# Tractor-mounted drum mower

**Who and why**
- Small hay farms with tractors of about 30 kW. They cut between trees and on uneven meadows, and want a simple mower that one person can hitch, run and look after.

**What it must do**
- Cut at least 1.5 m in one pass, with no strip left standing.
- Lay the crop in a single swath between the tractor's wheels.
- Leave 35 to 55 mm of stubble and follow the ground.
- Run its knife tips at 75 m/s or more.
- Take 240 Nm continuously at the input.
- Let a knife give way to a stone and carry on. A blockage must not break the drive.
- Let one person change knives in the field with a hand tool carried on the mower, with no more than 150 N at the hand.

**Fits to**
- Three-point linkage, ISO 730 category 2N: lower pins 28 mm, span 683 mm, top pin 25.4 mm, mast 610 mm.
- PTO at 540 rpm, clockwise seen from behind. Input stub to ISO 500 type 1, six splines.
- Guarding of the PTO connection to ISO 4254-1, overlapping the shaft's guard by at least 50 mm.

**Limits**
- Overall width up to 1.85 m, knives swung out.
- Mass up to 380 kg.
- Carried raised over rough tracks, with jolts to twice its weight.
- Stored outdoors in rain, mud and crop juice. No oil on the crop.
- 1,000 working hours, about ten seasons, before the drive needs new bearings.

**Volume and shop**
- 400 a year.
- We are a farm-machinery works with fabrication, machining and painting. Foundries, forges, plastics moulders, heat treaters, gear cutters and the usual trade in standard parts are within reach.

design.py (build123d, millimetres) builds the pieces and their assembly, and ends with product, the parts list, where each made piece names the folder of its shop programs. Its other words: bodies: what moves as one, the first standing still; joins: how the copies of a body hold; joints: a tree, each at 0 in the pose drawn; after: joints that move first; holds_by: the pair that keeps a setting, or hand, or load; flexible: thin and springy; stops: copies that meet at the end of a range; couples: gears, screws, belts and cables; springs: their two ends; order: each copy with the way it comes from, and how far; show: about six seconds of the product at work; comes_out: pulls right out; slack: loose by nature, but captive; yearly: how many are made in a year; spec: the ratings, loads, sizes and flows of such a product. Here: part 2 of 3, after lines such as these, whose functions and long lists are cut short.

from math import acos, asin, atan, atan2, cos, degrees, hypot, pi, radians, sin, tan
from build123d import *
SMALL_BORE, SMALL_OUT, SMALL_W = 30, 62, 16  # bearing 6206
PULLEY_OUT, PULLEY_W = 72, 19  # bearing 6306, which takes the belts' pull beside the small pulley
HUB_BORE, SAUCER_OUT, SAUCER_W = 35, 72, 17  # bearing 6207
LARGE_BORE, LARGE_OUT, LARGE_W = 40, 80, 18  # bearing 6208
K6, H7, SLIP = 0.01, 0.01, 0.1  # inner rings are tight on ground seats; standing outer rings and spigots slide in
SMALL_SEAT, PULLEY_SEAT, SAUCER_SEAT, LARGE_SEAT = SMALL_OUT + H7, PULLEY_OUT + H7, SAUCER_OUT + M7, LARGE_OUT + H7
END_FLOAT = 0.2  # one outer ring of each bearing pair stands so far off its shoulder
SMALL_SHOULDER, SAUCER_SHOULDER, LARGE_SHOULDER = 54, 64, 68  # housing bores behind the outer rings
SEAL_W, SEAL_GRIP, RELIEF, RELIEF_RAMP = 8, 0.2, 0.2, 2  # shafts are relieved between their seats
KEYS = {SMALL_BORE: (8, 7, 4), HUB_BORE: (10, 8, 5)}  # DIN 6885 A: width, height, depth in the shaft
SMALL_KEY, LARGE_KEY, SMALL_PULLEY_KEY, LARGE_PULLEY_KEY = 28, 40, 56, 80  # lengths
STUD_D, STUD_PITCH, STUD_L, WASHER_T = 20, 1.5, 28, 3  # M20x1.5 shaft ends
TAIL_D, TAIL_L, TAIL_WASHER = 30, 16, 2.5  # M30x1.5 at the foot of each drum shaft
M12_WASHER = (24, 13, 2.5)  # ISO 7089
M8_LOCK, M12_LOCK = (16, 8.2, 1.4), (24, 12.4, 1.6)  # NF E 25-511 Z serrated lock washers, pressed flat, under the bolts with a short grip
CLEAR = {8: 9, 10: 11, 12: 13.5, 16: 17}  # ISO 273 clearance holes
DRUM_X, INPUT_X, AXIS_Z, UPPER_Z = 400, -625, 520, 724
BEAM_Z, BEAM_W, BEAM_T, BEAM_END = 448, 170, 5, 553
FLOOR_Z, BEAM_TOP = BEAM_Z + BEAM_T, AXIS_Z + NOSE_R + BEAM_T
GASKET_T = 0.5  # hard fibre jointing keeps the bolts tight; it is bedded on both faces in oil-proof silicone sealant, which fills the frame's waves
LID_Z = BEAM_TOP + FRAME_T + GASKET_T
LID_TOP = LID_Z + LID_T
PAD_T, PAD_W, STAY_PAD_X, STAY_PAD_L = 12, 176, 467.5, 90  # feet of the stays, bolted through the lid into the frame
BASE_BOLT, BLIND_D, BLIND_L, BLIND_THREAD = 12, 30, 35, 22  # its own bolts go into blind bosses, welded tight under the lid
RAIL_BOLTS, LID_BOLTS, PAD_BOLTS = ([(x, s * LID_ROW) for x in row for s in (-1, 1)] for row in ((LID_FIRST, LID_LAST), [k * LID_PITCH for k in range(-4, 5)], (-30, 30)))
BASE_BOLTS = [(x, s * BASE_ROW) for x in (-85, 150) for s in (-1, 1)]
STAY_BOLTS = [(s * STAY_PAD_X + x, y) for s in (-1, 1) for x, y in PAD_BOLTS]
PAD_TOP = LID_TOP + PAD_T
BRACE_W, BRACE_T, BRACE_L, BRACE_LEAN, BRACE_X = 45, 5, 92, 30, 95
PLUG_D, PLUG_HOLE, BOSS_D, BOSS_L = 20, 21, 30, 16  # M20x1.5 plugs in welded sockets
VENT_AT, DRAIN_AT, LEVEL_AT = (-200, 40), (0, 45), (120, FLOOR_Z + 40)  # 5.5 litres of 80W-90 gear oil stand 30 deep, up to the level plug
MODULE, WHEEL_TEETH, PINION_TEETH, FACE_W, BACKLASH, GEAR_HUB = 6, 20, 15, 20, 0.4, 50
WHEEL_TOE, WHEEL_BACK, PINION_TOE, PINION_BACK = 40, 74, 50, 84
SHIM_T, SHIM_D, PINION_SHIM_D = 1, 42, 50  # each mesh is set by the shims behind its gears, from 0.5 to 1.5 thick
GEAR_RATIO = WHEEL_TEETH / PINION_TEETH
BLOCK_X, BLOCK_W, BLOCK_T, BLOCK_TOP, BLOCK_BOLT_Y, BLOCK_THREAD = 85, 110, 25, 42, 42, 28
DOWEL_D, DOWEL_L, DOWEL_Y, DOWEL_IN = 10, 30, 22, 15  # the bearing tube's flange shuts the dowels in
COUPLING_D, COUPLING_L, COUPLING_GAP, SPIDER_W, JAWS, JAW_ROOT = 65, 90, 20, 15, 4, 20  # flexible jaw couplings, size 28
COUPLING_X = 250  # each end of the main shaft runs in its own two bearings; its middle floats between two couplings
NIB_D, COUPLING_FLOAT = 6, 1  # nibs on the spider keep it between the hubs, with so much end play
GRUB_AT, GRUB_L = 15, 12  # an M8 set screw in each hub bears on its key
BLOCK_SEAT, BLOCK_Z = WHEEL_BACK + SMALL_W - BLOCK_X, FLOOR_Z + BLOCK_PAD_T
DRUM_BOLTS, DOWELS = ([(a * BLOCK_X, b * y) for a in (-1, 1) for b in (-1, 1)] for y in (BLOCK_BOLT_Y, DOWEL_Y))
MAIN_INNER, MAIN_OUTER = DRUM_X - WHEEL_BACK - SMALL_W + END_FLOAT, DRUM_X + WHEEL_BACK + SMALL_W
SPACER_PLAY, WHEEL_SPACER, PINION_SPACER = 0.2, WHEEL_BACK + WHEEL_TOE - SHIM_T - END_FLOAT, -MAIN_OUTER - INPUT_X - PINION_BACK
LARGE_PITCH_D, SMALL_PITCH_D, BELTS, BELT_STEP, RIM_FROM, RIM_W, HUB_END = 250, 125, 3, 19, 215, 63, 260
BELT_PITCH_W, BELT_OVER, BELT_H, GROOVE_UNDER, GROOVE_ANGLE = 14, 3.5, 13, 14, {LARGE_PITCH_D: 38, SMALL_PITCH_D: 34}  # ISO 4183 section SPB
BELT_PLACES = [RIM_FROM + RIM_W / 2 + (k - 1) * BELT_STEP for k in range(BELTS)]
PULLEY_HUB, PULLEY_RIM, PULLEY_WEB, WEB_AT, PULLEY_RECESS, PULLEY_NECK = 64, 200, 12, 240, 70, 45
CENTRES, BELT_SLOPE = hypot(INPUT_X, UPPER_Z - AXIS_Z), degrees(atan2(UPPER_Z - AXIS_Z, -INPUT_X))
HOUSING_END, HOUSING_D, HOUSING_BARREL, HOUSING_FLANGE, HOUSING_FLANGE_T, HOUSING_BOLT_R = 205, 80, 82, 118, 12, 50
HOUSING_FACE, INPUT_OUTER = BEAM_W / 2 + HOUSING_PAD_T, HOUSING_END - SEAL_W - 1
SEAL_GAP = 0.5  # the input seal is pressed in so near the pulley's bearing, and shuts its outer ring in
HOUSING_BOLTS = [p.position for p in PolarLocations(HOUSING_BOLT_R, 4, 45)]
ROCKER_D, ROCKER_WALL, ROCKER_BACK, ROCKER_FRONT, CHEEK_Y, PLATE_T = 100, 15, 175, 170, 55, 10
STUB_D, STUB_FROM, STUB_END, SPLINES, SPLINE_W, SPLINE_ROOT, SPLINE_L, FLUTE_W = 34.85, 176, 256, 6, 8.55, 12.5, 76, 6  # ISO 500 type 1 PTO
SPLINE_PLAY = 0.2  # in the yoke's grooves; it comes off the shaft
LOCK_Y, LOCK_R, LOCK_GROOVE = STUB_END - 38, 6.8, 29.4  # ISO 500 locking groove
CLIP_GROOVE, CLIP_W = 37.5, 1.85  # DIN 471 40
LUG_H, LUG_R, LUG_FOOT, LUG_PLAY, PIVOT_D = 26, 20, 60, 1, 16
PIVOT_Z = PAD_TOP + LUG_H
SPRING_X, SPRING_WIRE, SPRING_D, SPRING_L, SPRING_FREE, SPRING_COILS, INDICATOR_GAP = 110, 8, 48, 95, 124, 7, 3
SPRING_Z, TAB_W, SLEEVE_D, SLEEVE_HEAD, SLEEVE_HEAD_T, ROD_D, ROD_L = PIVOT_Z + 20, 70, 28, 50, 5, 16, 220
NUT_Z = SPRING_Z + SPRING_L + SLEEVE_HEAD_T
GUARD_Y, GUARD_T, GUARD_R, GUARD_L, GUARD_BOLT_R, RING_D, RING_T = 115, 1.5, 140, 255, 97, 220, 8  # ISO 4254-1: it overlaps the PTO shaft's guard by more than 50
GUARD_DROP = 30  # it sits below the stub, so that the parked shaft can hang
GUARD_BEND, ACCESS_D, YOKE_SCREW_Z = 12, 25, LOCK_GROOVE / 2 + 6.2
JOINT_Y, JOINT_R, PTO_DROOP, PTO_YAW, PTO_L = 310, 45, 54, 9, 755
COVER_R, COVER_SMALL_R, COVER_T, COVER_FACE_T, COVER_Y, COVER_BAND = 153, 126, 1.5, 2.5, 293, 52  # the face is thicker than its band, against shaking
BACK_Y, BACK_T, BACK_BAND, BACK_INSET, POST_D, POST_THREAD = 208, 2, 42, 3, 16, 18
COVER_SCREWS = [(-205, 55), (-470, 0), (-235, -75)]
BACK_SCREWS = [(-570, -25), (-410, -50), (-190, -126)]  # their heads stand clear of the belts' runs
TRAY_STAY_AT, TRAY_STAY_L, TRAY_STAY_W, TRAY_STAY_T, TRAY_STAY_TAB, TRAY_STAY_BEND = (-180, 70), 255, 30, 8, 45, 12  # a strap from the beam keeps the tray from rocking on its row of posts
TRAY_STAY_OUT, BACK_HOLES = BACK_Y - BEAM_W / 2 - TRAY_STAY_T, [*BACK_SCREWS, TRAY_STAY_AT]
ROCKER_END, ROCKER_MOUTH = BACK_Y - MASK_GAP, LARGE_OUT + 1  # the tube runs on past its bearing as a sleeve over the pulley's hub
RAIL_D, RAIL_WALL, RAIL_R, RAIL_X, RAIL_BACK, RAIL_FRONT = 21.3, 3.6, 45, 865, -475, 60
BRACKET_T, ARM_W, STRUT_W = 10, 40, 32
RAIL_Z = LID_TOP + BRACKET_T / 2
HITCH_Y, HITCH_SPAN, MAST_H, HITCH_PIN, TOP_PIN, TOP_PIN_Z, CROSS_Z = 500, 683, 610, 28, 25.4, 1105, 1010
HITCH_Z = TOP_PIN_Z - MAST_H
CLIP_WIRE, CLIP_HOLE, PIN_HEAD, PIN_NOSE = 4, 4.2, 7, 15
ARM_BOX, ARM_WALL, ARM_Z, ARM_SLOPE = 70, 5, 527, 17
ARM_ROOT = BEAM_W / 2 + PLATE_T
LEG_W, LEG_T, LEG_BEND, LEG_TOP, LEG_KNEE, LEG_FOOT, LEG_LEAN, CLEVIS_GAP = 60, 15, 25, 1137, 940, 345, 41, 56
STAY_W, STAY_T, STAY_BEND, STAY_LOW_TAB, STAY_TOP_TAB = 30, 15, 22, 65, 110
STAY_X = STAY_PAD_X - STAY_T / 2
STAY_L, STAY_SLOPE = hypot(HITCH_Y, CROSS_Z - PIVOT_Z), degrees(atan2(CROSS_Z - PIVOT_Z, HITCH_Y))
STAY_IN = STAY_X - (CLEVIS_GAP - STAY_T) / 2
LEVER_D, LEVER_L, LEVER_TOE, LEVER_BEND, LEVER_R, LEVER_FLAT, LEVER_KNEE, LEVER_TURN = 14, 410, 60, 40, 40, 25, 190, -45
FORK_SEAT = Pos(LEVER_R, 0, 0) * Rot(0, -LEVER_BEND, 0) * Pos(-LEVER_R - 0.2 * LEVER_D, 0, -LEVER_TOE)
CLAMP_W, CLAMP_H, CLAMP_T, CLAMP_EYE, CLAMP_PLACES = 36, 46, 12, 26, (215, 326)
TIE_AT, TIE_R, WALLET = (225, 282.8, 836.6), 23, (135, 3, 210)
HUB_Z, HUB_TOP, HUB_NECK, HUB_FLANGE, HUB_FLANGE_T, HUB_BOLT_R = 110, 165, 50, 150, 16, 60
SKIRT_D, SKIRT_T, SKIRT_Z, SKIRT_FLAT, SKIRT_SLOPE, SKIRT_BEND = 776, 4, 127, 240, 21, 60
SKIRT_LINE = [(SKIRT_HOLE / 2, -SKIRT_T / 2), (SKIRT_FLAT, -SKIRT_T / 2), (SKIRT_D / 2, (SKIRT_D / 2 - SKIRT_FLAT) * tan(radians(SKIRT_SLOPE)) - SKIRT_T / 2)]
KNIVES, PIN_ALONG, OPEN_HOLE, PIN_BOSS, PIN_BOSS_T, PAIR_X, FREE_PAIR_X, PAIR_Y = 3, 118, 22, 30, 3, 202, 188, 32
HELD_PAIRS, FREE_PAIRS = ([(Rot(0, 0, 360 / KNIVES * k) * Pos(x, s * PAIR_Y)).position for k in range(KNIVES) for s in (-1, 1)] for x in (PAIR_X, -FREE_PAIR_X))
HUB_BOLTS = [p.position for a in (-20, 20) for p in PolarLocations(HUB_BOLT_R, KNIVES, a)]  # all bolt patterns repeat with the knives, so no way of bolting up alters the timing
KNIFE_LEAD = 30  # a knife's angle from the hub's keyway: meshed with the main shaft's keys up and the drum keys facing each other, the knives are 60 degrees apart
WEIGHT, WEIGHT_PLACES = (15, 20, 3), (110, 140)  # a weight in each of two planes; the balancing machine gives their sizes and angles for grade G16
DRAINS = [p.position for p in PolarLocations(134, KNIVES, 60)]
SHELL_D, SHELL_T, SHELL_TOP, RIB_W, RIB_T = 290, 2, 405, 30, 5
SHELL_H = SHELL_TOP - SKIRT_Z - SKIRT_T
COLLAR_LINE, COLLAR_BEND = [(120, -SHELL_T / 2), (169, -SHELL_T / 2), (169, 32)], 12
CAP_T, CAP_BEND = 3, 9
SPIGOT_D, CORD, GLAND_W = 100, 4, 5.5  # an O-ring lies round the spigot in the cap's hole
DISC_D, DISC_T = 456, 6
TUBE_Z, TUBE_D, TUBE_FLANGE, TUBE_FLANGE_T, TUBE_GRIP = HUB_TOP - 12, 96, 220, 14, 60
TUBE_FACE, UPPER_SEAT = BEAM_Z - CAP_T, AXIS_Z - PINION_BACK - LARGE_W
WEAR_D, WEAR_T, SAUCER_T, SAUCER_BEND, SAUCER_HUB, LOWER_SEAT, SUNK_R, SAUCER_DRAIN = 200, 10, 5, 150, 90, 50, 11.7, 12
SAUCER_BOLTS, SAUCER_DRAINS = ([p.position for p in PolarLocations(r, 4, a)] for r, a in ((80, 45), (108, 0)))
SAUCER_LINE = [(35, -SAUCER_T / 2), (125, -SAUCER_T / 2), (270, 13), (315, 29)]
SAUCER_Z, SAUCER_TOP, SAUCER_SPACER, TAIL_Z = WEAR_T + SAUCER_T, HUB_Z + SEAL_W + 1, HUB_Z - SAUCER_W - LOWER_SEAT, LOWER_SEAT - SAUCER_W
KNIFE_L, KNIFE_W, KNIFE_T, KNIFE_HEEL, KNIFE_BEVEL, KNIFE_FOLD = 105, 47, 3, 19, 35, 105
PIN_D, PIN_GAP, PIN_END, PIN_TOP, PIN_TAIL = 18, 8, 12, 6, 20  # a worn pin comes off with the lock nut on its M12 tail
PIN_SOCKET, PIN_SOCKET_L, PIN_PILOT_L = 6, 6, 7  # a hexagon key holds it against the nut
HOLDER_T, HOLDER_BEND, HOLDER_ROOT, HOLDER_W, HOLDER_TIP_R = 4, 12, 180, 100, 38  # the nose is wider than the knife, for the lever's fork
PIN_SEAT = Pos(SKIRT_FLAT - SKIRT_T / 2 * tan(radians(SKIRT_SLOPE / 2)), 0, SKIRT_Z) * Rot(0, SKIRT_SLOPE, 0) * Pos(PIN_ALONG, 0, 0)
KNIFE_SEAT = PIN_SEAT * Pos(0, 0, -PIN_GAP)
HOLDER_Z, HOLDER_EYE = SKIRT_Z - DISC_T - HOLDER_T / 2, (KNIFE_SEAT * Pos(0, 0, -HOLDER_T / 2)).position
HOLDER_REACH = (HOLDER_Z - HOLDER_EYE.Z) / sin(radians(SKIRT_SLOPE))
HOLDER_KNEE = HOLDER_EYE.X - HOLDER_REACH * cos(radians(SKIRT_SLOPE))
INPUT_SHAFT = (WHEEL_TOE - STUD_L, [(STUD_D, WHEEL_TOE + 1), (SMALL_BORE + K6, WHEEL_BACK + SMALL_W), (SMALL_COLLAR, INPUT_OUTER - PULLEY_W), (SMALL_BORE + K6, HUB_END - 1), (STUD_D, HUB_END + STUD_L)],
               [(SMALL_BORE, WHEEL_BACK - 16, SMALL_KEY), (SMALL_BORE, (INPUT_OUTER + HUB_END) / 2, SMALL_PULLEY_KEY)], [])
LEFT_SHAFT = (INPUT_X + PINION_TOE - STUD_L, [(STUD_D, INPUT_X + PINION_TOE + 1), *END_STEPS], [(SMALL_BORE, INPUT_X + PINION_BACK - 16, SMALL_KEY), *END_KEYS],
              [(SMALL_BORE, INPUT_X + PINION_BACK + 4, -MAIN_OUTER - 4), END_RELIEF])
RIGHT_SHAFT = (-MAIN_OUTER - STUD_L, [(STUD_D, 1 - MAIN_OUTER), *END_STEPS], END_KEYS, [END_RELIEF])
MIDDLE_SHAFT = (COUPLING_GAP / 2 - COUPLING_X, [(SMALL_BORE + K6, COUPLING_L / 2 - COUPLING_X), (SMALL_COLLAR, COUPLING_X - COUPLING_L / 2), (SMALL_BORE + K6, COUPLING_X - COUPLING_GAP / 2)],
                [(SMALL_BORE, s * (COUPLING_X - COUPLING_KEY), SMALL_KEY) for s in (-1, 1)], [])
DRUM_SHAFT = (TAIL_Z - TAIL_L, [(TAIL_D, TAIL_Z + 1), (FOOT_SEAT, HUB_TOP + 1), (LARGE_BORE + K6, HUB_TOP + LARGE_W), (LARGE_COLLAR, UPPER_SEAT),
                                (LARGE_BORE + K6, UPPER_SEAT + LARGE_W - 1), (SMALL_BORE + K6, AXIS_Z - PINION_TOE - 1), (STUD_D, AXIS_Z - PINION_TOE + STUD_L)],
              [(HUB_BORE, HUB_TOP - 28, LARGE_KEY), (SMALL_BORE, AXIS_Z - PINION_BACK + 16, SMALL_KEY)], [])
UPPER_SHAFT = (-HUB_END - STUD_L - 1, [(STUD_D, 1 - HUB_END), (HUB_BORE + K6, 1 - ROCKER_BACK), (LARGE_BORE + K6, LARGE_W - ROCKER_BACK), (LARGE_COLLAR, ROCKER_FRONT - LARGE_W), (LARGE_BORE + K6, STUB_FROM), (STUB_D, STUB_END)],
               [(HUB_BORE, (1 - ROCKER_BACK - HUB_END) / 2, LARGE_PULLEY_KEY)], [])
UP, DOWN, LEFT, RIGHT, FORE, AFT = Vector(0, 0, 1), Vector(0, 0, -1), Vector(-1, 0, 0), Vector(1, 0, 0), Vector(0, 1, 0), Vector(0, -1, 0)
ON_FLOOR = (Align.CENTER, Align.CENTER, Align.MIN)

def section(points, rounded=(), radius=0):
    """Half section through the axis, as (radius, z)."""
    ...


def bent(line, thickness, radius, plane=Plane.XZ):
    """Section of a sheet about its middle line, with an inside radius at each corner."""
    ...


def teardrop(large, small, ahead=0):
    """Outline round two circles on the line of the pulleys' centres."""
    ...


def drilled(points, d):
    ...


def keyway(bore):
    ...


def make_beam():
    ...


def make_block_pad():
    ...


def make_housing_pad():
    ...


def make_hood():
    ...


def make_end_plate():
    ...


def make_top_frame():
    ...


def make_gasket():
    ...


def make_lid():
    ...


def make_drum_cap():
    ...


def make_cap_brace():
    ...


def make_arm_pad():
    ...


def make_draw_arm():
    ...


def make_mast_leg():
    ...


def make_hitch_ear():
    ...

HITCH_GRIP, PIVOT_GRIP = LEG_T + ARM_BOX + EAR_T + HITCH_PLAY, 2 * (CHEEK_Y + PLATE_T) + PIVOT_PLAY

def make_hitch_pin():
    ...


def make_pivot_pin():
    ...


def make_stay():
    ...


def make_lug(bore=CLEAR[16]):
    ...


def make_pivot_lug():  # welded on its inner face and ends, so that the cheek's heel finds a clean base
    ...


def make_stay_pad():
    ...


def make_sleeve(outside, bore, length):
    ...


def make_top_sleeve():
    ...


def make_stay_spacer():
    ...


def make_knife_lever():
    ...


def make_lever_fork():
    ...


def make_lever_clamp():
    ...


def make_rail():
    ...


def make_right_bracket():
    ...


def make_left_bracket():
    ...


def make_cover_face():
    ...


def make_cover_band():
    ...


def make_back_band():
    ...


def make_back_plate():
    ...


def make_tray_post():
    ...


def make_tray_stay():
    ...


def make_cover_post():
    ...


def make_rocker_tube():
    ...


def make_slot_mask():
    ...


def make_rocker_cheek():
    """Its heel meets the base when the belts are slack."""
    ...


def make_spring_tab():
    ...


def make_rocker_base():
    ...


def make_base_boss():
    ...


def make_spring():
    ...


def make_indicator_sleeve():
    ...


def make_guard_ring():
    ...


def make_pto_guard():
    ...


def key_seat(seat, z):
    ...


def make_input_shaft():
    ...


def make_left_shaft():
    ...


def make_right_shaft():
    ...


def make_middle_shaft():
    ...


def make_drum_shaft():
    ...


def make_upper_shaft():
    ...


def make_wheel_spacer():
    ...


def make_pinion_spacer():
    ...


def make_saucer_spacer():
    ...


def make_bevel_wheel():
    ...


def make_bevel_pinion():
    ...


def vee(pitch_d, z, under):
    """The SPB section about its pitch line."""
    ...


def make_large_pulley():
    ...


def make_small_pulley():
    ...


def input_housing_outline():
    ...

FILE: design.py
def make_input_housing():
    with BuildPart() as part:
        revolve(section(input_housing_outline()), Axis.Z)
        extrude(drilled(HOUSING_BOLTS, CLEAR[10]), HOUSING_END, mode=Mode.SUBTRACT)
    return part.part

def make_bearing_block():
    foot = BLOCK_Z - AXIS_Z
    with BuildPart() as part:
        with BuildSketch():
            with Locations((0, foot)):
                Rectangle(BLOCK_W, BLOCK_TOP - foot, align=(Align.CENTER, Align.MIN))
        extrude(amount=BLOCK_T / 2, both=True)
        with Locations((0, 0, BLOCK_T / 2)):
            CounterBoreHole(SMALL_SHOULDER / 2, SMALL_SEAT / 2, BLOCK_T / 2 + BLOCK_SEAT)
        for y, d, depth in ((BLOCK_BOLT_Y, 12, BLOCK_THREAD), (DOWEL_Y, DOWEL_D, DOWEL_IN + 1)):
            with Locations(*[Plane((s * y, foot, 0), z_dir=AFT) for s in (-1, 1)]):
                Hole(d / 2, depth)
    return part.part


def bearing_tube_outline():
    seat, core, r, spigot, under = LARGE_SEAT / 2, LARGE_SHOULDER / 2, TUBE_D / 2, (SPIGOT_D - SLIP) / 2, TUBE_FACE - TUBE_FLANGE_T
    return [(seat, TUBE_Z), (r, TUBE_Z), (r, TUBE_Z + TUBE_GRIP), (r + 3.5, TUBE_Z + TUBE_GRIP), (r + 8, under - 2), (r + 30, under - 2), (r + 30, under), (TUBE_FLANGE / 2, under),
            (TUBE_FLANGE / 2, TUBE_FACE), (spigot, TUBE_FACE), (spigot, FLOOR_Z), (seat, FLOOR_Z), (seat, UPPER_SEAT - END_FLOAT), (core, UPPER_SEAT - END_FLOAT), (core, HUB_TOP + LARGE_W), (seat, HUB_TOP + LARGE_W)]


def make_bearing_tube():
    points = bearing_tube_outline()
    with BuildPart() as part:
        revolve(section(points, [points[4]], 3), Axis.Z)
        extrude(drilled(DRUM_BOLTS, CLEAR[12]), FLOOR_Z, mode=Mode.SUBTRACT)
    return part.part

def drum_hub_outline(track=HUB_NECK):
    bore, neck, out = HUB_BORE / 2, track / 2, HUB_FLANGE / 2
    return [(bore, HUB_Z), (neck - 2, HUB_Z), (neck, HUB_Z + 2), (neck, SKIRT_Z), (out, SKIRT_Z), (out, SKIRT_Z + HUB_FLANGE_T), (neck, SKIRT_Z + HUB_FLANGE_T), (neck, HUB_TOP - 1), (neck - 1, HUB_TOP), (bore, HUB_TOP)]


def make_drum_hub():
    with BuildPart() as part:
        revolve(section(drum_hub_outline()), Axis.Z)
        extrude(Rot(0, 0, KNIFE_LEAD) * drilled(HUB_BOLTS, 12), HUB_TOP, mode=Mode.SUBTRACT)
        extrude(keyway(HUB_BORE), HUB_TOP, mode=Mode.SUBTRACT)
    return part.part

def saucer_hub_outline():
    seat, shoulder, r, out, top = SAUCER_SEAT / 2, SAUCER_SHOULDER / 2, SAUCER_HUB / 2, WEAR_D / 2, SAUCER_Z + HUB_FLANGE_T
    return [(seat, SAUCER_Z), (out, SAUCER_Z), (out, top), (r, top), (r, SAUCER_TOP), (seat, SAUCER_TOP), (seat, HUB_Z - SAUCER_W), (shoulder, HUB_Z - SAUCER_W), (shoulder, LOWER_SEAT + END_FLOAT), (seat, LOWER_SEAT + END_FLOAT)]


def make_saucer_hub():
    with BuildPart() as part:
        revolve(section(saucer_hub_outline()), Axis.Z)
        extrude(drilled(SAUCER_BOLTS, 10), HUB_Z, mode=Mode.SUBTRACT)
    return part.part


# Drums

def skirt_holes():
    """Pin holes and open holes by turns, as (place, diameter); the skirt is drawn upside down, as it is spun."""
    over = Rot(180, 0, 0) * Pos(0, 0, -SKIRT_Z)
    return [(over * Rot(0, 0, 60 * k) * PIN_SEAT, OPEN_HOLE if k % 2 else PIN_END + 1) for k in range(2 * KNIVES)]


def make_skirt():
    with BuildPart() as part:
        revolve(bent(SKIRT_LINE, SKIRT_T, SKIRT_BEND), Axis.Z)
        with Locations(*HELD_PAIRS, *FREE_PAIRS, *DRAINS):
            Hole(CLEAR[10] / 2)
        for place, d in skirt_holes():
            with Locations(place):
                Cylinder(d / 2, 4 * SKIRT_T, mode=Mode.SUBTRACT)
    return part.part


def make_pin_boss():
    return make_sleeve(PIN_BOSS, PIN_END + 1, PIN_BOSS_T)


def make_drum_shell():
    return make_sleeve(SHELL_D, SHELL_D - 2 * SHELL_T, SHELL_H)


def make_drum_collar():
    with BuildPart() as part:
        revolve(bent(COLLAR_LINE, SHELL_T, COLLAR_BEND), Axis.Z)
    return part.part


def make_drum_rib():
    with BuildPart() as part:
        Box(RIB_W, RIB_T, SHELL_H, align=ON_FLOOR)
    return part.part


def make_balance_weight():
    with BuildPart() as part:
        Box(*WEIGHT, align=ON_FLOOR)
    return part.part


def make_rotor_disc():
    with BuildPart() as part:
        Cylinder(DISC_D / 2, DISC_T, align=ON_FLOOR)
        Hole(HUB_NECK / 2 + 0.1)
        with Locations(*HUB_BOLTS):
            Hole(CLEAR[12] / 2)
        with Locations(*HELD_PAIRS, *FREE_PAIRS, *DRAINS):
            Hole(CLEAR[10] / 2)
    return part.part


def holder_leaf():
    """The tapered leaf about its eye."""
    with BuildSketch() as sketch:
        Polygon((10 - HOLDER_REACH, -HOLDER_W / 2), (0, -HOLDER_TIP_R), (0, HOLDER_TIP_R), (10 - HOLDER_REACH, HOLDER_W / 2), align=None)
        Circle(HOLDER_TIP_R)
        Circle(PIN_END / 2 + 0.1, mode=Mode.SUBTRACT)
    return sketch.sketch


def make_knife_holder():
    leaf = Plane(KNIFE_SEAT * Pos(0, 0, -HOLDER_T / 2))
    joint = leaf.from_local_coords((10 - HOLDER_REACH, 0, 0))
    with BuildPart() as part:
        extrude(bent([(HOLDER_ROOT, HOLDER_Z), (HOLDER_KNEE, HOLDER_Z), (joint.X, joint.Z)], HOLDER_T, HOLDER_BEND), HOLDER_W / 2, both=True)
        fillet(part.edges().filter_by(Axis.Z).group_by(Axis.X)[0], 10)
        extrude(drilled([(PAIR_X, -PAIR_Y), (PAIR_X, PAIR_Y)], CLEAR[10]), SKIRT_Z, mode=Mode.SUBTRACT)
        extrude(leaf * holder_leaf(), HOLDER_T / 2, both=True)
    return part.part


def knife_pin_outline():
    end = PIN_END / 2
    return [(0, PIN_GAP + PIN_TOP), (end - 1.5, PIN_GAP + PIN_TOP), (end, PIN_GAP + PIN_TOP - 1.5), (end, PIN_GAP), (PIN_D / 2, PIN_GAP), (PIN_D / 2, 0), (end, 0), (end, 1 - PIN_TAIL), (end - 1, -PIN_TAIL), (0, -PIN_TAIL)]


def make_knife_pin():
    with BuildPart() as part:
        revolve(section(knife_pin_outline()), Axis.Z)
        with BuildSketch(Plane.XY.offset(-PIN_TAIL)):
            RegularPolygon(PIN_SOCKET / 2, 6, major_radius=False)
        extrude(amount=PIN_SOCKET_L, mode=Mode.SUBTRACT)
        with Locations(Plane((0, 0, -PIN_TAIL), z_dir=DOWN)):
            Hole(PIN_SOCKET / 2 - 0.05, PIN_PILOT_L)
    return part.part


def knife_outline():
    tip, half = KNIFE_L - KNIFE_HEEL, KNIFE_W / 2
    with BuildSketch() as sketch:
        Polygon((0, -KNIFE_HEEL), (20, -KNIFE_HEEL), (30, -half), (tip, -half), (tip, half), (30, half), (20, KNIFE_HEEL), (0, KNIFE_HEEL), align=None)
        Circle(KNIFE_HEEL)
        Circle(PIN_D / 2 + 0.25, mode=Mode.SUBTRACT)
    return sketch.sketch


def make_knife():
    with BuildPart() as part:
        extrude(knife_outline(), KNIFE_T)
        with BuildSketch(Plane.YZ):
            Trapezoid(KNIFE_W, KNIFE_T, KNIFE_BEVEL, align=(Align.CENTER, Align.MIN))
        extrude(amount=KNIFE_L, both=True, mode=Mode.INTERSECT)
    return part.part


def make_saucer():
    with BuildPart() as part:
        revolve(bent(SAUCER_LINE, SAUCER_T, SAUCER_BEND), Axis.Z)
        with Locations(*SAUCER_BOLTS):
            Hole(CLEAR[10] / 2)
        with Locations(*SAUCER_DRAINS):
            Hole(SAUCER_DRAIN / 2)
    return part.part


def make_wear_disc():
    with BuildPart() as part:
        Cylinder(WEAR_D / 2, WEAR_T, align=ON_FLOOR)
        with Locations(*[Plane(p, z_dir=DOWN) for p in SAUCER_BOLTS]):
            CounterSinkHole(CLEAR[10] / 2, SUNK_R, counter_sink_angle=90)
    return part.part


# Bought parts

def hex_bolt(d, length, flats, head):
    with BuildPart() as part:
        with BuildSketch():
            RegularPolygon(flats / 2, 6, major_radius=False)
        extrude(amount=head)
        extrude(drilled([(0, 0)], d), -length)
    return part.part


def wing_screw(d, length):
    wing = [(0.8 * d, 0), (2.6 * d, 1.6 * d), (2.6 * d, 2.6 * d), (1.5 * d, 2.6 * d), (0.8 * d, d)]
    with BuildPart() as part:
        extrude(section(wing + [(-x, z) for x, z in reversed(wing)]), d / 4, both=True)
        Cylinder(0.9 * d, d, align=ON_FLOOR)
        extrude(drilled([(0, 0)], d), -length)
    return part.part


def hex_nut(d, flats, height, insert=0):
    with BuildPart() as part:
        with BuildSketch():
            RegularPolygon(flats / 2, 6, major_radius=False)
        extrude(amount=height)
        Cylinder(0.45 * flats, height + insert, align=ON_FLOOR)
        Hole(d / 2)
    return part.part


def round_screw(d, length, head_d, head_h, dome=0):
    with BuildPart() as part:
        Cylinder(head_d / 2, head_h, align=ON_FLOOR)
        if dome:
            fillet(part.edges().sort_by(Axis.Z)[-1], dome)
        extrude(drilled([(0, 0)], d), -length)
        with BuildSketch(Plane.XY.offset(head_h)):
            RegularPolygon(0.35 * d, 6)
        extrude(amount=-head_h / 2, mode=Mode.SUBTRACT)
    return part.part


def sunk_screw(d, length):
    with BuildPart() as part:
        revolve(section([(0, 0), (1.12 * d, 0), (d / 2, -0.62 * d), (d / 2, -length), (0, -length)]), Axis.Z)
    return part.part


def inner_ring(bore, outside, width):
    with BuildPart() as part:
        add(make_sleeve(bore + (outside - bore) / 3, bore, width))
        chamfer(part.edges().filter_by(GeomType.CIRCLE).sort_by(SortBy.RADIUS)[:2], 1)
    return part.part


def outer_ring(bore, outside, width):
    seal, ring, r = (bore + (outside - bore) / 3) / 2 + 0.03, outside / 2 - (outside - bore) / 7, outside / 2
    with BuildPart() as part:
        revolve(section([(seal, 0.5), (ring, 0.5), (ring, 0), (r - 1, 0), (r, 1), (r, width - 1), (r - 1, width), (ring, width), (ring, width - 0.5), (seal, width - 0.5)]), Axis.Z)
    return part.part


def parallel_key(seat, length):
    width, height, _ = KEYS[seat]
    with BuildPart() as part:
        with BuildSketch():
            SlotOverall(length, width)
        extrude(amount=height)
    return part.part


def coupling_jaws(count):
    flank = tan(radians(45 / JAWS))
    with BuildSketch() as sketch:
        with PolarLocations(0, count, 90 / JAWS):
            Polygon(*[(r, s * r * flank) for r, s in ((JAW_ROOT, -1), (COUPLING_D, -1), (COUPLING_D, 1), (JAW_ROOT, 1))], align=None)
        Circle(COUPLING_D / 2, mode=Mode.INTERSECT)
    return sketch.sketch


def coupling_hub():
    with BuildPart() as part:
        add(make_sleeve(COUPLING_D, SMALL_BORE, (COUPLING_L - COUPLING_GAP) / 2))
        extrude(coupling_jaws(JAWS), (COUPLING_L + SPIDER_W) / 2)
        extrude(keyway(SMALL_BORE), COUPLING_L, mode=Mode.SUBTRACT)
        with Locations(Plane((COUPLING_D / 2, 0, GRUB_AT), z_dir=RIGHT)):
            Hole(4, COUPLING_D / 2)
    return part.part


def coupling_spider():
    with BuildPart() as part:
        add(make_sleeve(COUPLING_D - 1, SMALL_BORE, SPIDER_W))
        extrude(coupling_jaws(2 * JAWS), SPIDER_W, mode=Mode.SUBTRACT)
        with Locations((0, 0, SPIDER_W / 2)), PolarLocations(JAW_ROOT + NIB_D, 2 * JAWS):
            Cylinder(NIB_D / 2, COUPLING_GAP - COUPLING_FLOAT)
    return part.part


def slotted_nut(d, outside, height):
    with BuildPart() as part:
        add(make_sleeve(outside, d, height))
        with PolarLocations(outside / 2, 4):
            Box(4, 5, height, align=ON_FLOOR, mode=Mode.SUBTRACT)
    return part.part


def dowel():
    with BuildPart() as part:
        Cylinder((DOWEL_D + K6) / 2, DOWEL_L, align=ON_FLOOR)
        chamfer(part.edges().filter_by(GeomType.CIRCLE), 1)
        with Locations(Plane.XY.rotated((180, 0, 0))):
            Hole(3, 16)
    return part.part


def lip_seal(outside, bore):
    return make_sleeve(outside + SEAL_GRIP, bore, SEAL_W)


def circlip():
    with BuildPart() as part:
        add(make_sleeve(47, CLIP_GROOVE, 1.75))
        Box(30, 5, 5, align=(Align.MIN, Align.CENTER, Align.CENTER), mode=Mode.SUBTRACT)
    return part.part


def spring_cotter(d):
    """The straight leg lies along X; the other one bows round the pin."""
    r = (d + CLIP_WIRE) / 2 - 0.1
    side = r * tan(pi / 8)
    with BuildPart() as part:
        with BuildLine():
            leg = Line((-r - 8, 0), (r + 18, 0))
            FilletPolyline(leg @ 1, (r + 32, 0), (r + 32, 20), (r + 8, 20), (r - 1, side + 1), (side, r), (-side, r), (1 - r, side + 1), (-r - 8, r), radius=CLIP_WIRE * 0.75)
        with BuildSketch(Plane(leg @ 0, z_dir=RIGHT)):
            Circle(CLIP_WIRE / 2)
        sweep()
    return part.part


def rail_plug():
    with BuildPart() as part:
        Cylinder(RAIL_D / 2, 4, align=ON_FLOOR)
        fillet(part.edges().sort_by(Axis.Z)[-1], 3)
        extrude(drilled([(0, 0)], RAIL_D - 2 * RAIL_WALL + 0.08), -12)
    return part.part


def manual_wallet():
    with BuildPart() as part:
        with Locations((-13, 0, 12)):
            Box(*WALLET, align=(Align.MIN, Align.CENTER, Align.MAX))
        Cylinder(3, 10, rotation=(90, 0, 0), mode=Mode.SUBTRACT)
    return part.part


def v_belt():
    with BuildPart() as part:
        sweep(section(vee(LARGE_PITCH_D, 0, BELT_H - BELT_OVER)), teardrop(LARGE_PITCH_D / 2, SMALL_PITCH_D / 2).wire())
    return part.part


def pto_yoke():
    with BuildPart() as part:
        extrude(Plane.XY.offset(LOCK_Y - 22) * drilled([(0, 0)], 76), 50)
        extrude(Plane.XY.offset(LOCK_Y) * drilled([(0, 0)], 56), JOINT_Y - LOCK_Y)
        with Locations((0, 0, JOINT_Y)):
            Sphere(JOINT_R)
        with BuildSketch():
            Circle(14.85)
            with PolarLocations(0, SPLINES):
                Rectangle(STUB_D / 2 + 0.1, SPLINE_W + SPLINE_PLAY, align=(Align.MIN, Align.CENTER))
        extrude(amount=STUB_END + 2, mode=Mode.SUBTRACT)
        with Locations(Plane((-YOKE_SCREW_Z, -38, LOCK_Y), z_dir=AFT)):
            CounterBoreHole(6, 10, 16, 76)
    return part.part


def pto_tube():
    end = PTO_L
    outline = [(0, 8), (82, 8), (82, 50), (60, 100), (40, 125), (40, end / 2), (36, end / 2), (36, end - 110), (62, end - 100), (80, end - 75), (82, end - 50), (88, end - 45), (88, end - 30),
               (82, end - 25), (86, end - 15), (80, end), (0, end)]
    with BuildPart() as part:
        revolve(section(outline), Axis.Z)
        Sphere(JOINT_R + 0.05, mode=Mode.SUBTRACT)
        with Locations(Location((0, 0, end - 15), (0, -35, 0))):
            Cylinder(32, 105, align=ON_FLOOR)
            with Locations((0, 0, 105)):
                Cylinder(46, 16, align=ON_FLOOR)
    return part.part


def place(x=0, y=0, z=0, along=UP, key=None):
    """Where a piece stands: its own Z along one direction, its own X toward key."""
    return Plane((x, y, z), key or (FORE if abs(along.X) > 0.5 else RIGHT), along).location


def lift(z, flip=False):
    return Location((0, 0, z), (180 * flip, 0, 0))


SIDES = (-1, 1)
INPUT = place(INPUT_X, 0, AXIS_Z, AFT)
MAIN_TURN = -KNIFE_LEAD / GEAR_RATIO
INPUT_TURNED = INPUT * Rot(0, 0, 90 / WHEEL_TEETH - MAIN_TURN / GEAR_RATIO)
MAIN = place(0, 0, AXIS_Z, RIGHT, UP) * Rot(0, 0, MAIN_TURN)
UPPER = place(0, 0, UPPER_Z, FORE, UP)
GUARD = UPPER * Pos(-GUARD_DROP, 0, GUARD_Y)
BELT_PLANE = place(0, 0, UPPER_Z, AFT) * Rot(0, 0, BELT_SLOPE)
SPINDLES = [place(s * DRUM_X, 0, 0, UP, LEFT * s) for s in SIDES]
DRUMS = [spindle * Rot(0, 0, -s * KNIFE_LEAD) for s, spindle in zip(SIDES, SPINDLES)]
ROTORS = [place(s * DRUM_X, 0, 0, UP, LEFT) for s in SIDES]
HOLDERS = [rotor * Rot(0, 0, 360 / KNIVES * k) for rotor in ROTORS for k in range(KNIVES)]
FOLDS = [-s * KNIFE_FOLD for s in SIDES for _ in range(KNIVES)]
STAYS = [place(s * STAY_X, 0, PIVOT_Z, LEFT * s, FORE.rotate(Axis.X, STAY_SLOPE)) for s in SIDES]
STOWAGE = STAYS[1] * Pos(STAY_LOW_TAB, 0, 0) * Rot(0, degrees(atan2(STAY_L - STAY_TOP_TAB - STAY_LOW_TAB, STAY_IN)), 0) * Pos(STAY_T / 2, 0, 0)
LEVER = STOWAGE * Pos(CLAMP_EYE, 0, LEVER_KNEE) * Rot(0, 0, LEVER_TURN)
HITCH_PINS = [place(s * ((HITCH_SPAN + ARM_BOX) / 2 + LEG_T), HITCH_Y, HITCH_Z, LEFT * s, UP) for s in SIDES]
PIVOT = place(0, -CHEEK_Y - PLATE_T, PIVOT_Z, FORE, LEFT)
SMALL_BEARINGS = [INPUT * lift(WHEEL_BACK)] + [MAIN * lift(z) for z in (MAIN_OUTER - SMALL_W, -MAIN_OUTER, -MAIN_INNER - SMALL_W, MAIN_INNER)]
BLOCK_BEARINGS = (3, 4, 5, 2)  # which of them stands in each block, from the left
PULLEY_BEARING = INPUT * lift(INPUT_OUTER - PULLEY_W)
SAUCER_BEARINGS = [d * lift(z) for d in DRUMS for z in (HUB_Z - SAUCER_W, TAIL_Z)]
LARGE_BEARINGS = [d * lift(z) for d in DRUMS for z in (UPPER_SEAT, HUB_TOP)] + [UPPER * lift(z) for z in (-ROCKER_BACK, ROCKER_FRONT - LARGE_W)]
SHAFT_ENDS = [INPUT * lift(WHEEL_TOE, True), INPUT * lift(HUB_END), MAIN * lift(INPUT_X + PINION_TOE, True), MAIN * lift(MAIN_OUTER)] + [d * lift(AXIS_Z - PINION_TOE) for d in DRUMS]
MAIN_WHEELS = [MAIN * lift(s * DRUM_X, s < 0) for s in SIDES]
COUPLING_HUBS = [MAIN * lift(s * (COUPLING_X + t * COUPLING_L / 2), s * t > 0) for t in (1, -1) for s in SIDES]
SHIMS = [INPUT * lift(WHEEL_BACK - SHIM_T), MAIN * lift(INPUT_X + PINION_BACK - SHIM_T)] + [w * lift(z - SHIM_T) for w in MAIN_WHEELS for z in (WHEEL_TOE, WHEEL_BACK)]

BOSSES = [place(*VENT_AT, LID_TOP), place(*DRAIN_AT, BEAM_Z, DOWN), place(LEVEL_AT[0], BEAM_W / 2, LEVEL_AT[1], FORE)]

KEY_PLACES = [(length, axis * key_seat(seat, z).location) for axis, shaft in ((INPUT_TURNED, INPUT_SHAFT), (MAIN, LEFT_SHAFT), (MAIN * lift(0, True), RIGHT_SHAFT), (DRUMS[0], DRUM_SHAFT), (DRUMS[1], DRUM_SHAFT), (MAIN, MIDDLE_SHAFT), (UPPER, UPPER_SHAFT)) for seat, z, length in shaft[2]]
CLEVIS_X, CLAMP_TOPS = CLEVIS_GAP / 2 + LEG_T, [STOWAGE * place(CLAMP_EYE + LEVER_D / 2 + 16, 0, z + CLAMP_T / 2, RIGHT) for z in CLAMP_PLACES]

if __name__ == "__main__":
    wheel, pinion, skirt, holder, knife, tube, drum_shaft = make_bevel_wheel(), make_bevel_pinion(), make_skirt(), make_knife_holder(), make_knife(), make_bearing_tube(), make_drum_shaft()
    small, middle, large = (SMALL_BORE, SMALL_OUT, SMALL_W), (HUB_BORE, SAUCER_OUT, SAUCER_W), (LARGE_BORE, LARGE_OUT, LARGE_W)
    m8_bolt, m10_nut, m16_nut, rotor_screw, holder_screw = hex_bolt(8, 16, 13, 5.3), hex_nut(10, 16, 8.4, 3), hex_nut(16, 24, 14.8, 4.8), round_screw(10, 25, 17.5, 5.5, 4.7), round_screw(10, 30, 17.5, 5.5, 4.7)
    base_washers, cover_washers = [place(x, y, PAD_TOP) for x, y in BASE_BOLTS], [BELT_PLANE * Pos(u, v, COVER_Y + COVER_FACE_T) for u, v in COVER_SCREWS]
    tray_washers, guard_washers = [BELT_PLANE * Pos(u, v, BACK_Y + BACK_T) for u, v in BACK_HOLES], [GUARD * p * lift(GUARD_T) for p in PolarLocations(GUARD_BOLT_R, 4, 45)]
    hub_washers = [r * Pos(p) * lift(SKIRT_Z - DISC_T, True) for r in ROTORS for p in HUB_BOLTS]
    assembly = Compound(children=[
        Pos() * make_beam(),  # Beam-1
        Pos() * make_hood(),  # Hood-1
        place(BEAM_END, 0, BEAM_Z, RIGHT) * make_end_plate(),  # End plate-1
        lift(BEAM_TOP) * make_top_frame(),  # Top frame-1
        *[place(s * DRUM_X + t * BLOCK_X, 0, FLOOR_Z, UP, FORE) * make_block_pad() for s in SIDES for t in SIDES],  # Block pad
        INPUT * lift(BEAM_W / 2) * make_housing_pad(),  # Housing pad-1
        *[p * make_sleeve(BOSS_D, PLUG_D, BOSS_L) for p in BOSSES],  # Plug boss
        *[p * lift(BOSS_L) * round_screw(PLUG_D, 14, 25, 4) for p in BOSSES[1:]],  # Oil plug
        *[place(s * DRUM_X, 0, TUBE_FACE, DOWN) * make_drum_cap() for s in SIDES],  # Drum cap
        *[place(s * DRUM_X + t * BRACE_X, -BEAM_W / 2 - BRACE_L * sin(radians(BRACE_LEAN)), BEAM_Z, UP, FORE) * Rot(0, BRACE_LEAN, 0) * make_cap_brace() for s in SIDES for t in SIDES],  # Cap brace
        *[place(s * HITCH_SPAN / 2, BEAM_W / 2, AXIS_Z, FORE) * make_arm_pad() for s in SIDES],  # Arm pad
        *[place(s * HITCH_SPAN / 2, ARM_ROOT, ARM_Z, UP, FORE) * Rot(0, ARM_SLOPE, 0) * make_draw_arm() for s in SIDES],  # Draw arm
        *[place(s * (CLEVIS_GAP + LEG_T) / 2, HITCH_Y, LEG_TOP, RIGHT * s, DOWN) * make_mast_leg() for s in SIDES],  # Mast leg
        *[pin * lift(LEG_T + ARM_BOX) * make_hitch_ear() for pin in HITCH_PINS],  # Hitch ear
        *[pin * make_hitch_pin() for pin in HITCH_PINS],  # Hitch pin
        *[pin * lift(HITCH_GRIP + CLIP_WIRE / 2) * spring_cotter(HITCH_PIN) for pin in HITCH_PINS],  # Hitch cotter
        place(-CLEVIS_GAP / 2, HITCH_Y, TOP_PIN_Z, RIGHT) * make_top_sleeve(),  # Top sleeve-1
        place(-CLEVIS_X, HITCH_Y, TOP_PIN_Z, LEFT) * hex_bolt(TOP_PIN, 139.7, 38.1, 15.5),  # Top link bolt-1
        place(CLEVIS_X, HITCH_Y, TOP_PIN_Z, RIGHT) * hex_nut(TOP_PIN, 38.1, 21.8, 7),  # Top link nut-1
        *[stay * make_stay() for stay in STAYS],  # Stay
        place(STAY_T - CLEVIS_GAP / 2, HITCH_Y, CROSS_Z, RIGHT) * make_stay_spacer(),  # Stay spacer-1
        place(-CLEVIS_X, HITCH_Y, CROSS_Z, LEFT) * hex_bolt(16, 110, 24, 10),  # Cross bolt-1
        *[stay * lift(STAY_T / 2) * hex_bolt(16, 50, 24, 10) for stay in STAYS],  # Stay bolt
        *[p * m16_nut for p in [stay * lift(-STAY_T / 2 - PLATE_T, True) for stay in STAYS] + [place(CLEVIS_X, HITCH_Y, CROSS_Z, RIGHT)]],  # Stay nut
        *[STOWAGE * lift(z) * make_lever_clamp() for z in CLAMP_PLACES],  # Lever clamp
        LEVER * make_knife_lever(),  # Knife lever-1
        LEVER * FORK_SEAT * place(along=LEFT, key=DOWN) * make_lever_fork(),  # Lever fork-1
        *[p * wing_screw(6, 16) for p in CLAMP_TOPS],  # Clamp screw
        place(*TIE_AT, RIGHT) * Torus(TIE_R, 0.8),  # Cable tie-1
        Pos(TIE_AT) * lift(-TIE_R - 2.1) * manual_wallet(),  # Manual-1
        lift(LID_Z - GASKET_T) * make_gasket(),  # Gasket-1
        lift(LID_Z) * make_lid(),  # Lid-1
        *[place(x, y, LID_Z - BLIND_L) * make_base_boss() for x, y in BASE_BOLTS],  # Base boss
        *[place(x, y, LID_TOP) * m8_bolt for x, y in LID_BOLTS],  # Lid bolt
        lift(LID_TOP) * make_rocker_base(),  # Rocker base-1
        *[place(s * STAY_PAD_X, 0, LID_TOP) * make_stay_pad() for s in SIDES],  # Stay pad
        *[p * make_sleeve(*M12_WASHER) for p in base_washers],  # Base washer
        *[p * lift(M12_WASHER[2]) * hex_bolt(BASE_BOLT, 35, 18, 7.5) for p in base_washers],  # Base bolt
        *[p * make_sleeve(*M8_LOCK) for p in cover_washers + tray_washers + guard_washers],  # Lock washer
        *[place(x, y, PAD_TOP) * hex_bolt(8, 30, 13, 5.3) for x, y in STAY_BOLTS],  # Pad bolt
        BOSSES[0] * lift(BOSS_L) * hex_bolt(PLUG_D, 14, 27, 18),  # Vent plug-1
        *[place(s * STAY_PAD_X, 0, PIVOT_Z, RIGHT * s, FORE * s) * make_lug() for s in SIDES],  # Lug
        *[place(0, s * (CHEEK_Y - LUG_PLAY), PIVOT_Z, AFT * s, RIGHT * s) * make_pivot_lug() for s in SIDES],  # Pivot lug
        lift(RAIL_Z) * make_rail(),  # Rail-1
        *[place(s * RAIL_X, RAIL_FRONT, RAIL_Z, FORE) * rail_plug() for s in SIDES],  # Rail plug
        lift(LID_TOP) * make_left_bracket(),  # Left bracket-1
        lift(LID_TOP) * make_right_bracket(),  # Right bracket-1
        *[place(x, y, LID_TOP + BRACKET_T) * hex_bolt(8, 25, 13, 5.3) for x, y in RAIL_BOLTS],  # Rail bolt
        *[BELT_PLANE * Pos(u, v, BEAM_W / 2) * make_tray_post() for u, v in BACK_SCREWS],  # Tray post
        place(*(BELT_PLANE * Pos(*TRAY_STAY_AT, BACK_Y - TRAY_STAY_T / 2)).position, FORE, DOWN) * make_tray_stay(),  # Tray stay-1
        BELT_PLANE * lift(BACK_Y) * make_back_plate(),  # Back plate-1
        BELT_PLANE * lift(BACK_Y + BACK_T) * make_back_band(),  # Back band-1
        *[w * lift(M8_LOCK[2]) * m8_bolt for w in tray_washers],  # Tray bolt
        *[BELT_PLANE * Pos(u, v, BACK_Y + BACK_T) * make_cover_post() for u, v in COVER_SCREWS],  # Cover post
        BELT_PLANE * lift(COVER_Y) * make_cover_face(),  # Cover face-1
        BELT_PLANE * lift(COVER_Y - COVER_BAND) * make_cover_band(),  # Cover band-1
        *[w * lift(M8_LOCK[2]) * m8_bolt for w in cover_washers],  # Cover bolt
        UPPER * make_rocker_tube(),  # Rocker tube-1
        place(0, -ROCKER_END, UPPER_Z, FORE) * make_slot_mask(),  # Slot mask-1
        *[place(0, s * (CHEEK_Y + PLATE_T / 2) + PLATE_T / 2, PIVOT_Z, AFT) * make_rocker_cheek() for s in SIDES],  # Rocker cheek
        place(SPRING_X, 0, SPRING_Z - PLATE_T) * make_spring_tab(),  # Spring tab-1
        GUARD * lift(-RING_T) * make_guard_ring(),  # Guard ring-1
        GUARD * lift(GUARD_T) * make_pto_guard(),  # PTO guard-1
        *[w * lift(M8_LOCK[2]) * hex_bolt(8, 12, 13, 5.3) for w in guard_washers],  # Guard bolt
        PIVOT * make_pivot_pin(),  # Pivot pin-1
        PIVOT * lift(PIVOT_GRIP + CLIP_WIRE / 2) * spring_cotter(PIVOT_D),  # Pivot cotter-1
        place(SPRING_X, 0, LID_TOP + 0.5 + ROD_L) * extrude(drilled([(0, 0)], ROD_D), -ROD_L),  # Tension rod-1
        *[place(SPRING_X, 0, z) * hex_nut(16, 24, 8) for z in (PAD_TOP, NUT_Z + 14.8)],  # Lock nut
        place(SPRING_X, 0, NUT_Z) * hex_nut(16, 24, 14.8),  # Adjusting nut-1
        place(SPRING_X, 0, SPRING_Z) * make_spring(),  # Spring-1
        place(SPRING_X, 0, SPRING_Z) * make_indicator_sleeve(),  # Indicator sleeve-1
        UPPER * make_upper_shaft(),  # Upper shaft-1
        UPPER * lift(ROCKER_FRONT) * circlip(),  # Circlip-1
        UPPER * pto_yoke(),  # PTO yoke-1
        UPPER * place(-YOKE_SCREW_Z, -22, LOCK_Y, AFT) * round_screw(12, 50, 18, 12),  # Yoke screw-1
        Pos(0, JOINT_Y, UPPER_Z) * Rot(0, 0, PTO_YAW) * Rot(-90 - PTO_DROOP, 0, 0) * pto_tube(),  # PTO tube-1
        UPPER * lift(0, True) * make_large_pulley(),  # Large pulley-1
        UPPER * lift(-HUB_END, True) * make_sleeve(60, 21, 4),  # Pulley washer-1
        *[BELT_PLANE * lift(z) * v_belt() for z in BELT_PLACES],  # V-belt
        INPUT_TURNED * make_small_pulley(),  # Small pulley-1
        INPUT_TURNED * make_input_shaft(),  # Input shaft-1
        INPUT * make_input_housing(),  # Input housing-1
        INPUT * lift(INPUT_OUTER + SEAL_GAP) * lip_seal(PULLEY_OUT, PULLEY_NECK),  # Input seal-1
        *[INPUT * Pos(p) * lift(HOUSING_FACE + HOUSING_FLANGE_T) * round_screw(10, 25, 16, 10) for p in HOUSING_BOLTS],  # Housing screw
        MAIN * make_left_shaft(),  # Left shaft-1
        MAIN * lift(0, True) * make_right_shaft(),  # Right shaft-1
        MAIN * make_middle_shaft(),  # Middle shaft-1
        *[p * coupling_hub() for p in COUPLING_HUBS],  # Coupling hub
        *[p * key_seat(SMALL_BORE, GRUB_AT).location * lift(KEYS[SMALL_BORE][1] + GRUB_L) * extrude(drilled([(0, 0)], 8), -GRUB_L) for p in COUPLING_HUBS],  # Coupling screw
        *[MAIN * lift(s * COUPLING_X - SPIDER_W / 2) * coupling_spider() for s in SIDES],  # Coupling spider

        *[place(s * DRUM_X + t * BLOCK_X, 0, AXIS_Z, LEFT * t, AFT * t) * make_bearing_block() for s in SIDES for t in SIDES],  # Bearing block

        *[place(s * DRUM_X + x, y, BLOCK_Z + DOWEL_IN - DOWEL_L) * dowel() for s in SIDES for x, y in DOWELS],  # Dowel
        *[MAIN * lift(s * (MAIN_INNER + SMALL_W), s < 0) * make_wheel_spacer() for s in SIDES],  # Wheel spacer
        MAIN * lift(INPUT_X + PINION_BACK) * make_pinion_spacer(),  # Pinion spacer-1
        *[p * wheel for p in [INPUT_TURNED, *MAIN_WHEELS]],  # Bevel wheel
        *[p * pinion for p in [MAIN * lift(INPUT_X)] + [d * lift(AXIS_Z, True) for d in DRUMS]],  # Bevel pinion
        *[p * make_sleeve(SHIM_D, SMALL_BORE + SPACER_PLAY, SHIM_T) for p in SHIMS],  # Shim
        *[d * lift(AXIS_Z - PINION_BACK) * make_sleeve(PINION_SHIM_D, SMALL_BORE + SPACER_PLAY, SHIM_T) for d in DRUMS],  # Pinion shim
        *[p * inner_ring(*small) for p in SMALL_BEARINGS],  # Small inner ring
        *[p * outer_ring(*small) for p in SMALL_BEARINGS],  # Small outer ring
        PULLEY_BEARING * inner_ring(SMALL_BORE, PULLEY_OUT, PULLEY_W),  # Pulley inner ring-1
        PULLEY_BEARING * outer_ring(SMALL_BORE, PULLEY_OUT, PULLEY_W),  # Pulley outer ring-1
        *[p * inner_ring(*large) for p in LARGE_BEARINGS],  # Large inner ring
        *[p * outer_ring(*large) for p in LARGE_BEARINGS],  # Large outer ring
        *[p * inner_ring(*middle) for p in SAUCER_BEARINGS],  # Saucer inner ring
        *[p * outer_ring(*middle) for p in SAUCER_BEARINGS],  # Saucer outer ring
        *[p * parallel_key(SMALL_BORE, length) for length, p in KEY_PLACES if length == SMALL_KEY],  # Small key
        *[p * parallel_key(HUB_BORE, length) for length, p in KEY_PLACES if length == LARGE_KEY],  # Large key
        *[p * parallel_key(SMALL_BORE, length) for length, p in KEY_PLACES if length == SMALL_PULLEY_KEY],  # Small pulley key
        *[p * parallel_key(HUB_BORE, length) for length, p in KEY_PLACES if length == LARGE_PULLEY_KEY],  # Large pulley key
        *[p * make_sleeve(37, 21, WASHER_T) for p in SHAFT_ENDS],  # Shaft washer
        *[p * hex_nut(STUD_D, 30, 18, 6) for p in [end * lift(WASHER_T) for end in SHAFT_ENDS] + [UPPER * lift(-HUB_END - 4, True)]],  # Shaft nut
        *[p * tube for p in SPINDLES],  # Bearing tube
        *[d * lift(TUBE_FACE + CAP_T / 2) * Torus((SPIGOT_D + CORD) / 2, CORD / 2) for d in DRUMS],  # O-ring
        *[d * Pos(p) * lift(TUBE_FACE - TUBE_FLANGE_T, True) * hex_bolt(12, 55, 18, 7.5) for d in SPINDLES for p in DRUM_BOLTS],  # Tube bolt
        *[d * lift(TUBE_Z) * lip_seal(LARGE_OUT, HUB_NECK) for d in DRUMS],  # Drum seal
        *[d * drum_shaft for d in DRUMS],  # Drum shaft
        *[d * make_drum_hub() for d in DRUMS],  # Drum hub
        *[r * lift(SKIRT_Z - DISC_T) * make_rotor_disc() for r in ROTORS],  # Rotor disc
        *[w * make_sleeve(*M12_LOCK) for w in hub_washers],  # Hub lock washer
        *[w * lift(M12_LOCK[2]) * hex_bolt(12, 25, 18, 7.5) for w in hub_washers],  # Hub bolt
        *[r * lift(SKIRT_Z, True) * skirt for r in ROTORS],  # Skirt
        *[h * PIN_SEAT * lift(SKIRT_T) * make_pin_boss() for h in HOLDERS],  # Pin boss
        *[r * lift(SKIRT_Z + SKIRT_T) * make_drum_shell() for r in ROTORS],  # Drum shell
        *[r * lift(SHELL_TOP + SHELL_T) * make_drum_collar() for r in ROTORS],  # Drum collar
        *[r * Pos(s * (SHELL_D + RIB_W) / 2, 0, SKIRT_Z + SKIRT_T) * make_drum_rib() for r in ROTORS for s in SIDES],  # Drum rib
        *[r * Pos(-x, 0, z) * make_balance_weight() for r in ROTORS for x, z in zip(WEIGHT_PLACES, (SKIRT_Z + SKIRT_T, SHELL_TOP + SHELL_T))],  # Balance weight
        *[r * Pos(p) * lift(SKIRT_Z + SKIRT_T) * rotor_screw for r in ROTORS for p in FREE_PAIRS],  # Skirt screw
        *[r * Pos(p) * lift(SKIRT_Z - DISC_T, True) * m10_nut for r in ROTORS for p in FREE_PAIRS],  # Skirt nut
        *[r * Pos(p) * lift(SKIRT_Z + SKIRT_T) * holder_screw for r in ROTORS for p in HELD_PAIRS],  # Holder screw
        *[r * Pos(p) * lift(SKIRT_Z - DISC_T - HOLDER_T, True) * m10_nut for r in ROTORS for p in HELD_PAIRS],  # Holder nut
        *[h * holder for h in HOLDERS],  # Knife holder
        *[h * KNIFE_SEAT * make_knife_pin() for h in HOLDERS],  # Knife pin
        *[h * KNIFE_SEAT * lift(-HOLDER_T, True) * hex_nut(PIN_END, 18, 10.8, 3.6) for h in HOLDERS],  # Pin nut
        *[h * KNIFE_SEAT * Rot(0, 0, fold) * knife for h, fold in zip(HOLDERS, FOLDS)],  # Knife
        *[d * make_saucer_hub() for d in DRUMS],  # Saucer hub
        *[d * lift(HUB_Z + 1) * lip_seal(SAUCER_OUT, HUB_NECK) for d in DRUMS],  # Saucer seal
        *[d * lift(LOWER_SEAT) * make_saucer_spacer() for d in DRUMS],  # Saucer spacer
        *[d * lift(TAIL_Z, True) * make_sleeve(SHIM_D, TAIL_D + SPACER_PLAY, TAIL_WASHER) for d in DRUMS],  # Tail washer
        *[d * lift(TAIL_Z - TAIL_WASHER, True) * slotted_nut(TAIL_D, 44, 11) for d in DRUMS],  # Tail nut
        *[d * lift(SAUCER_Z) * make_saucer() for d in DRUMS],  # Saucer
        *[d * make_wear_disc() for d in DRUMS],  # Wear disc
        *[d * Pos(p) * lift(0.5, True) * sunk_screw(10, 30) for d in DRUMS for p in SAUCER_BOLTS],  # Saucer screw
    ])


# The product

def each(name, *numbers):
    return [f"{name}-{n}" for n in numbers]
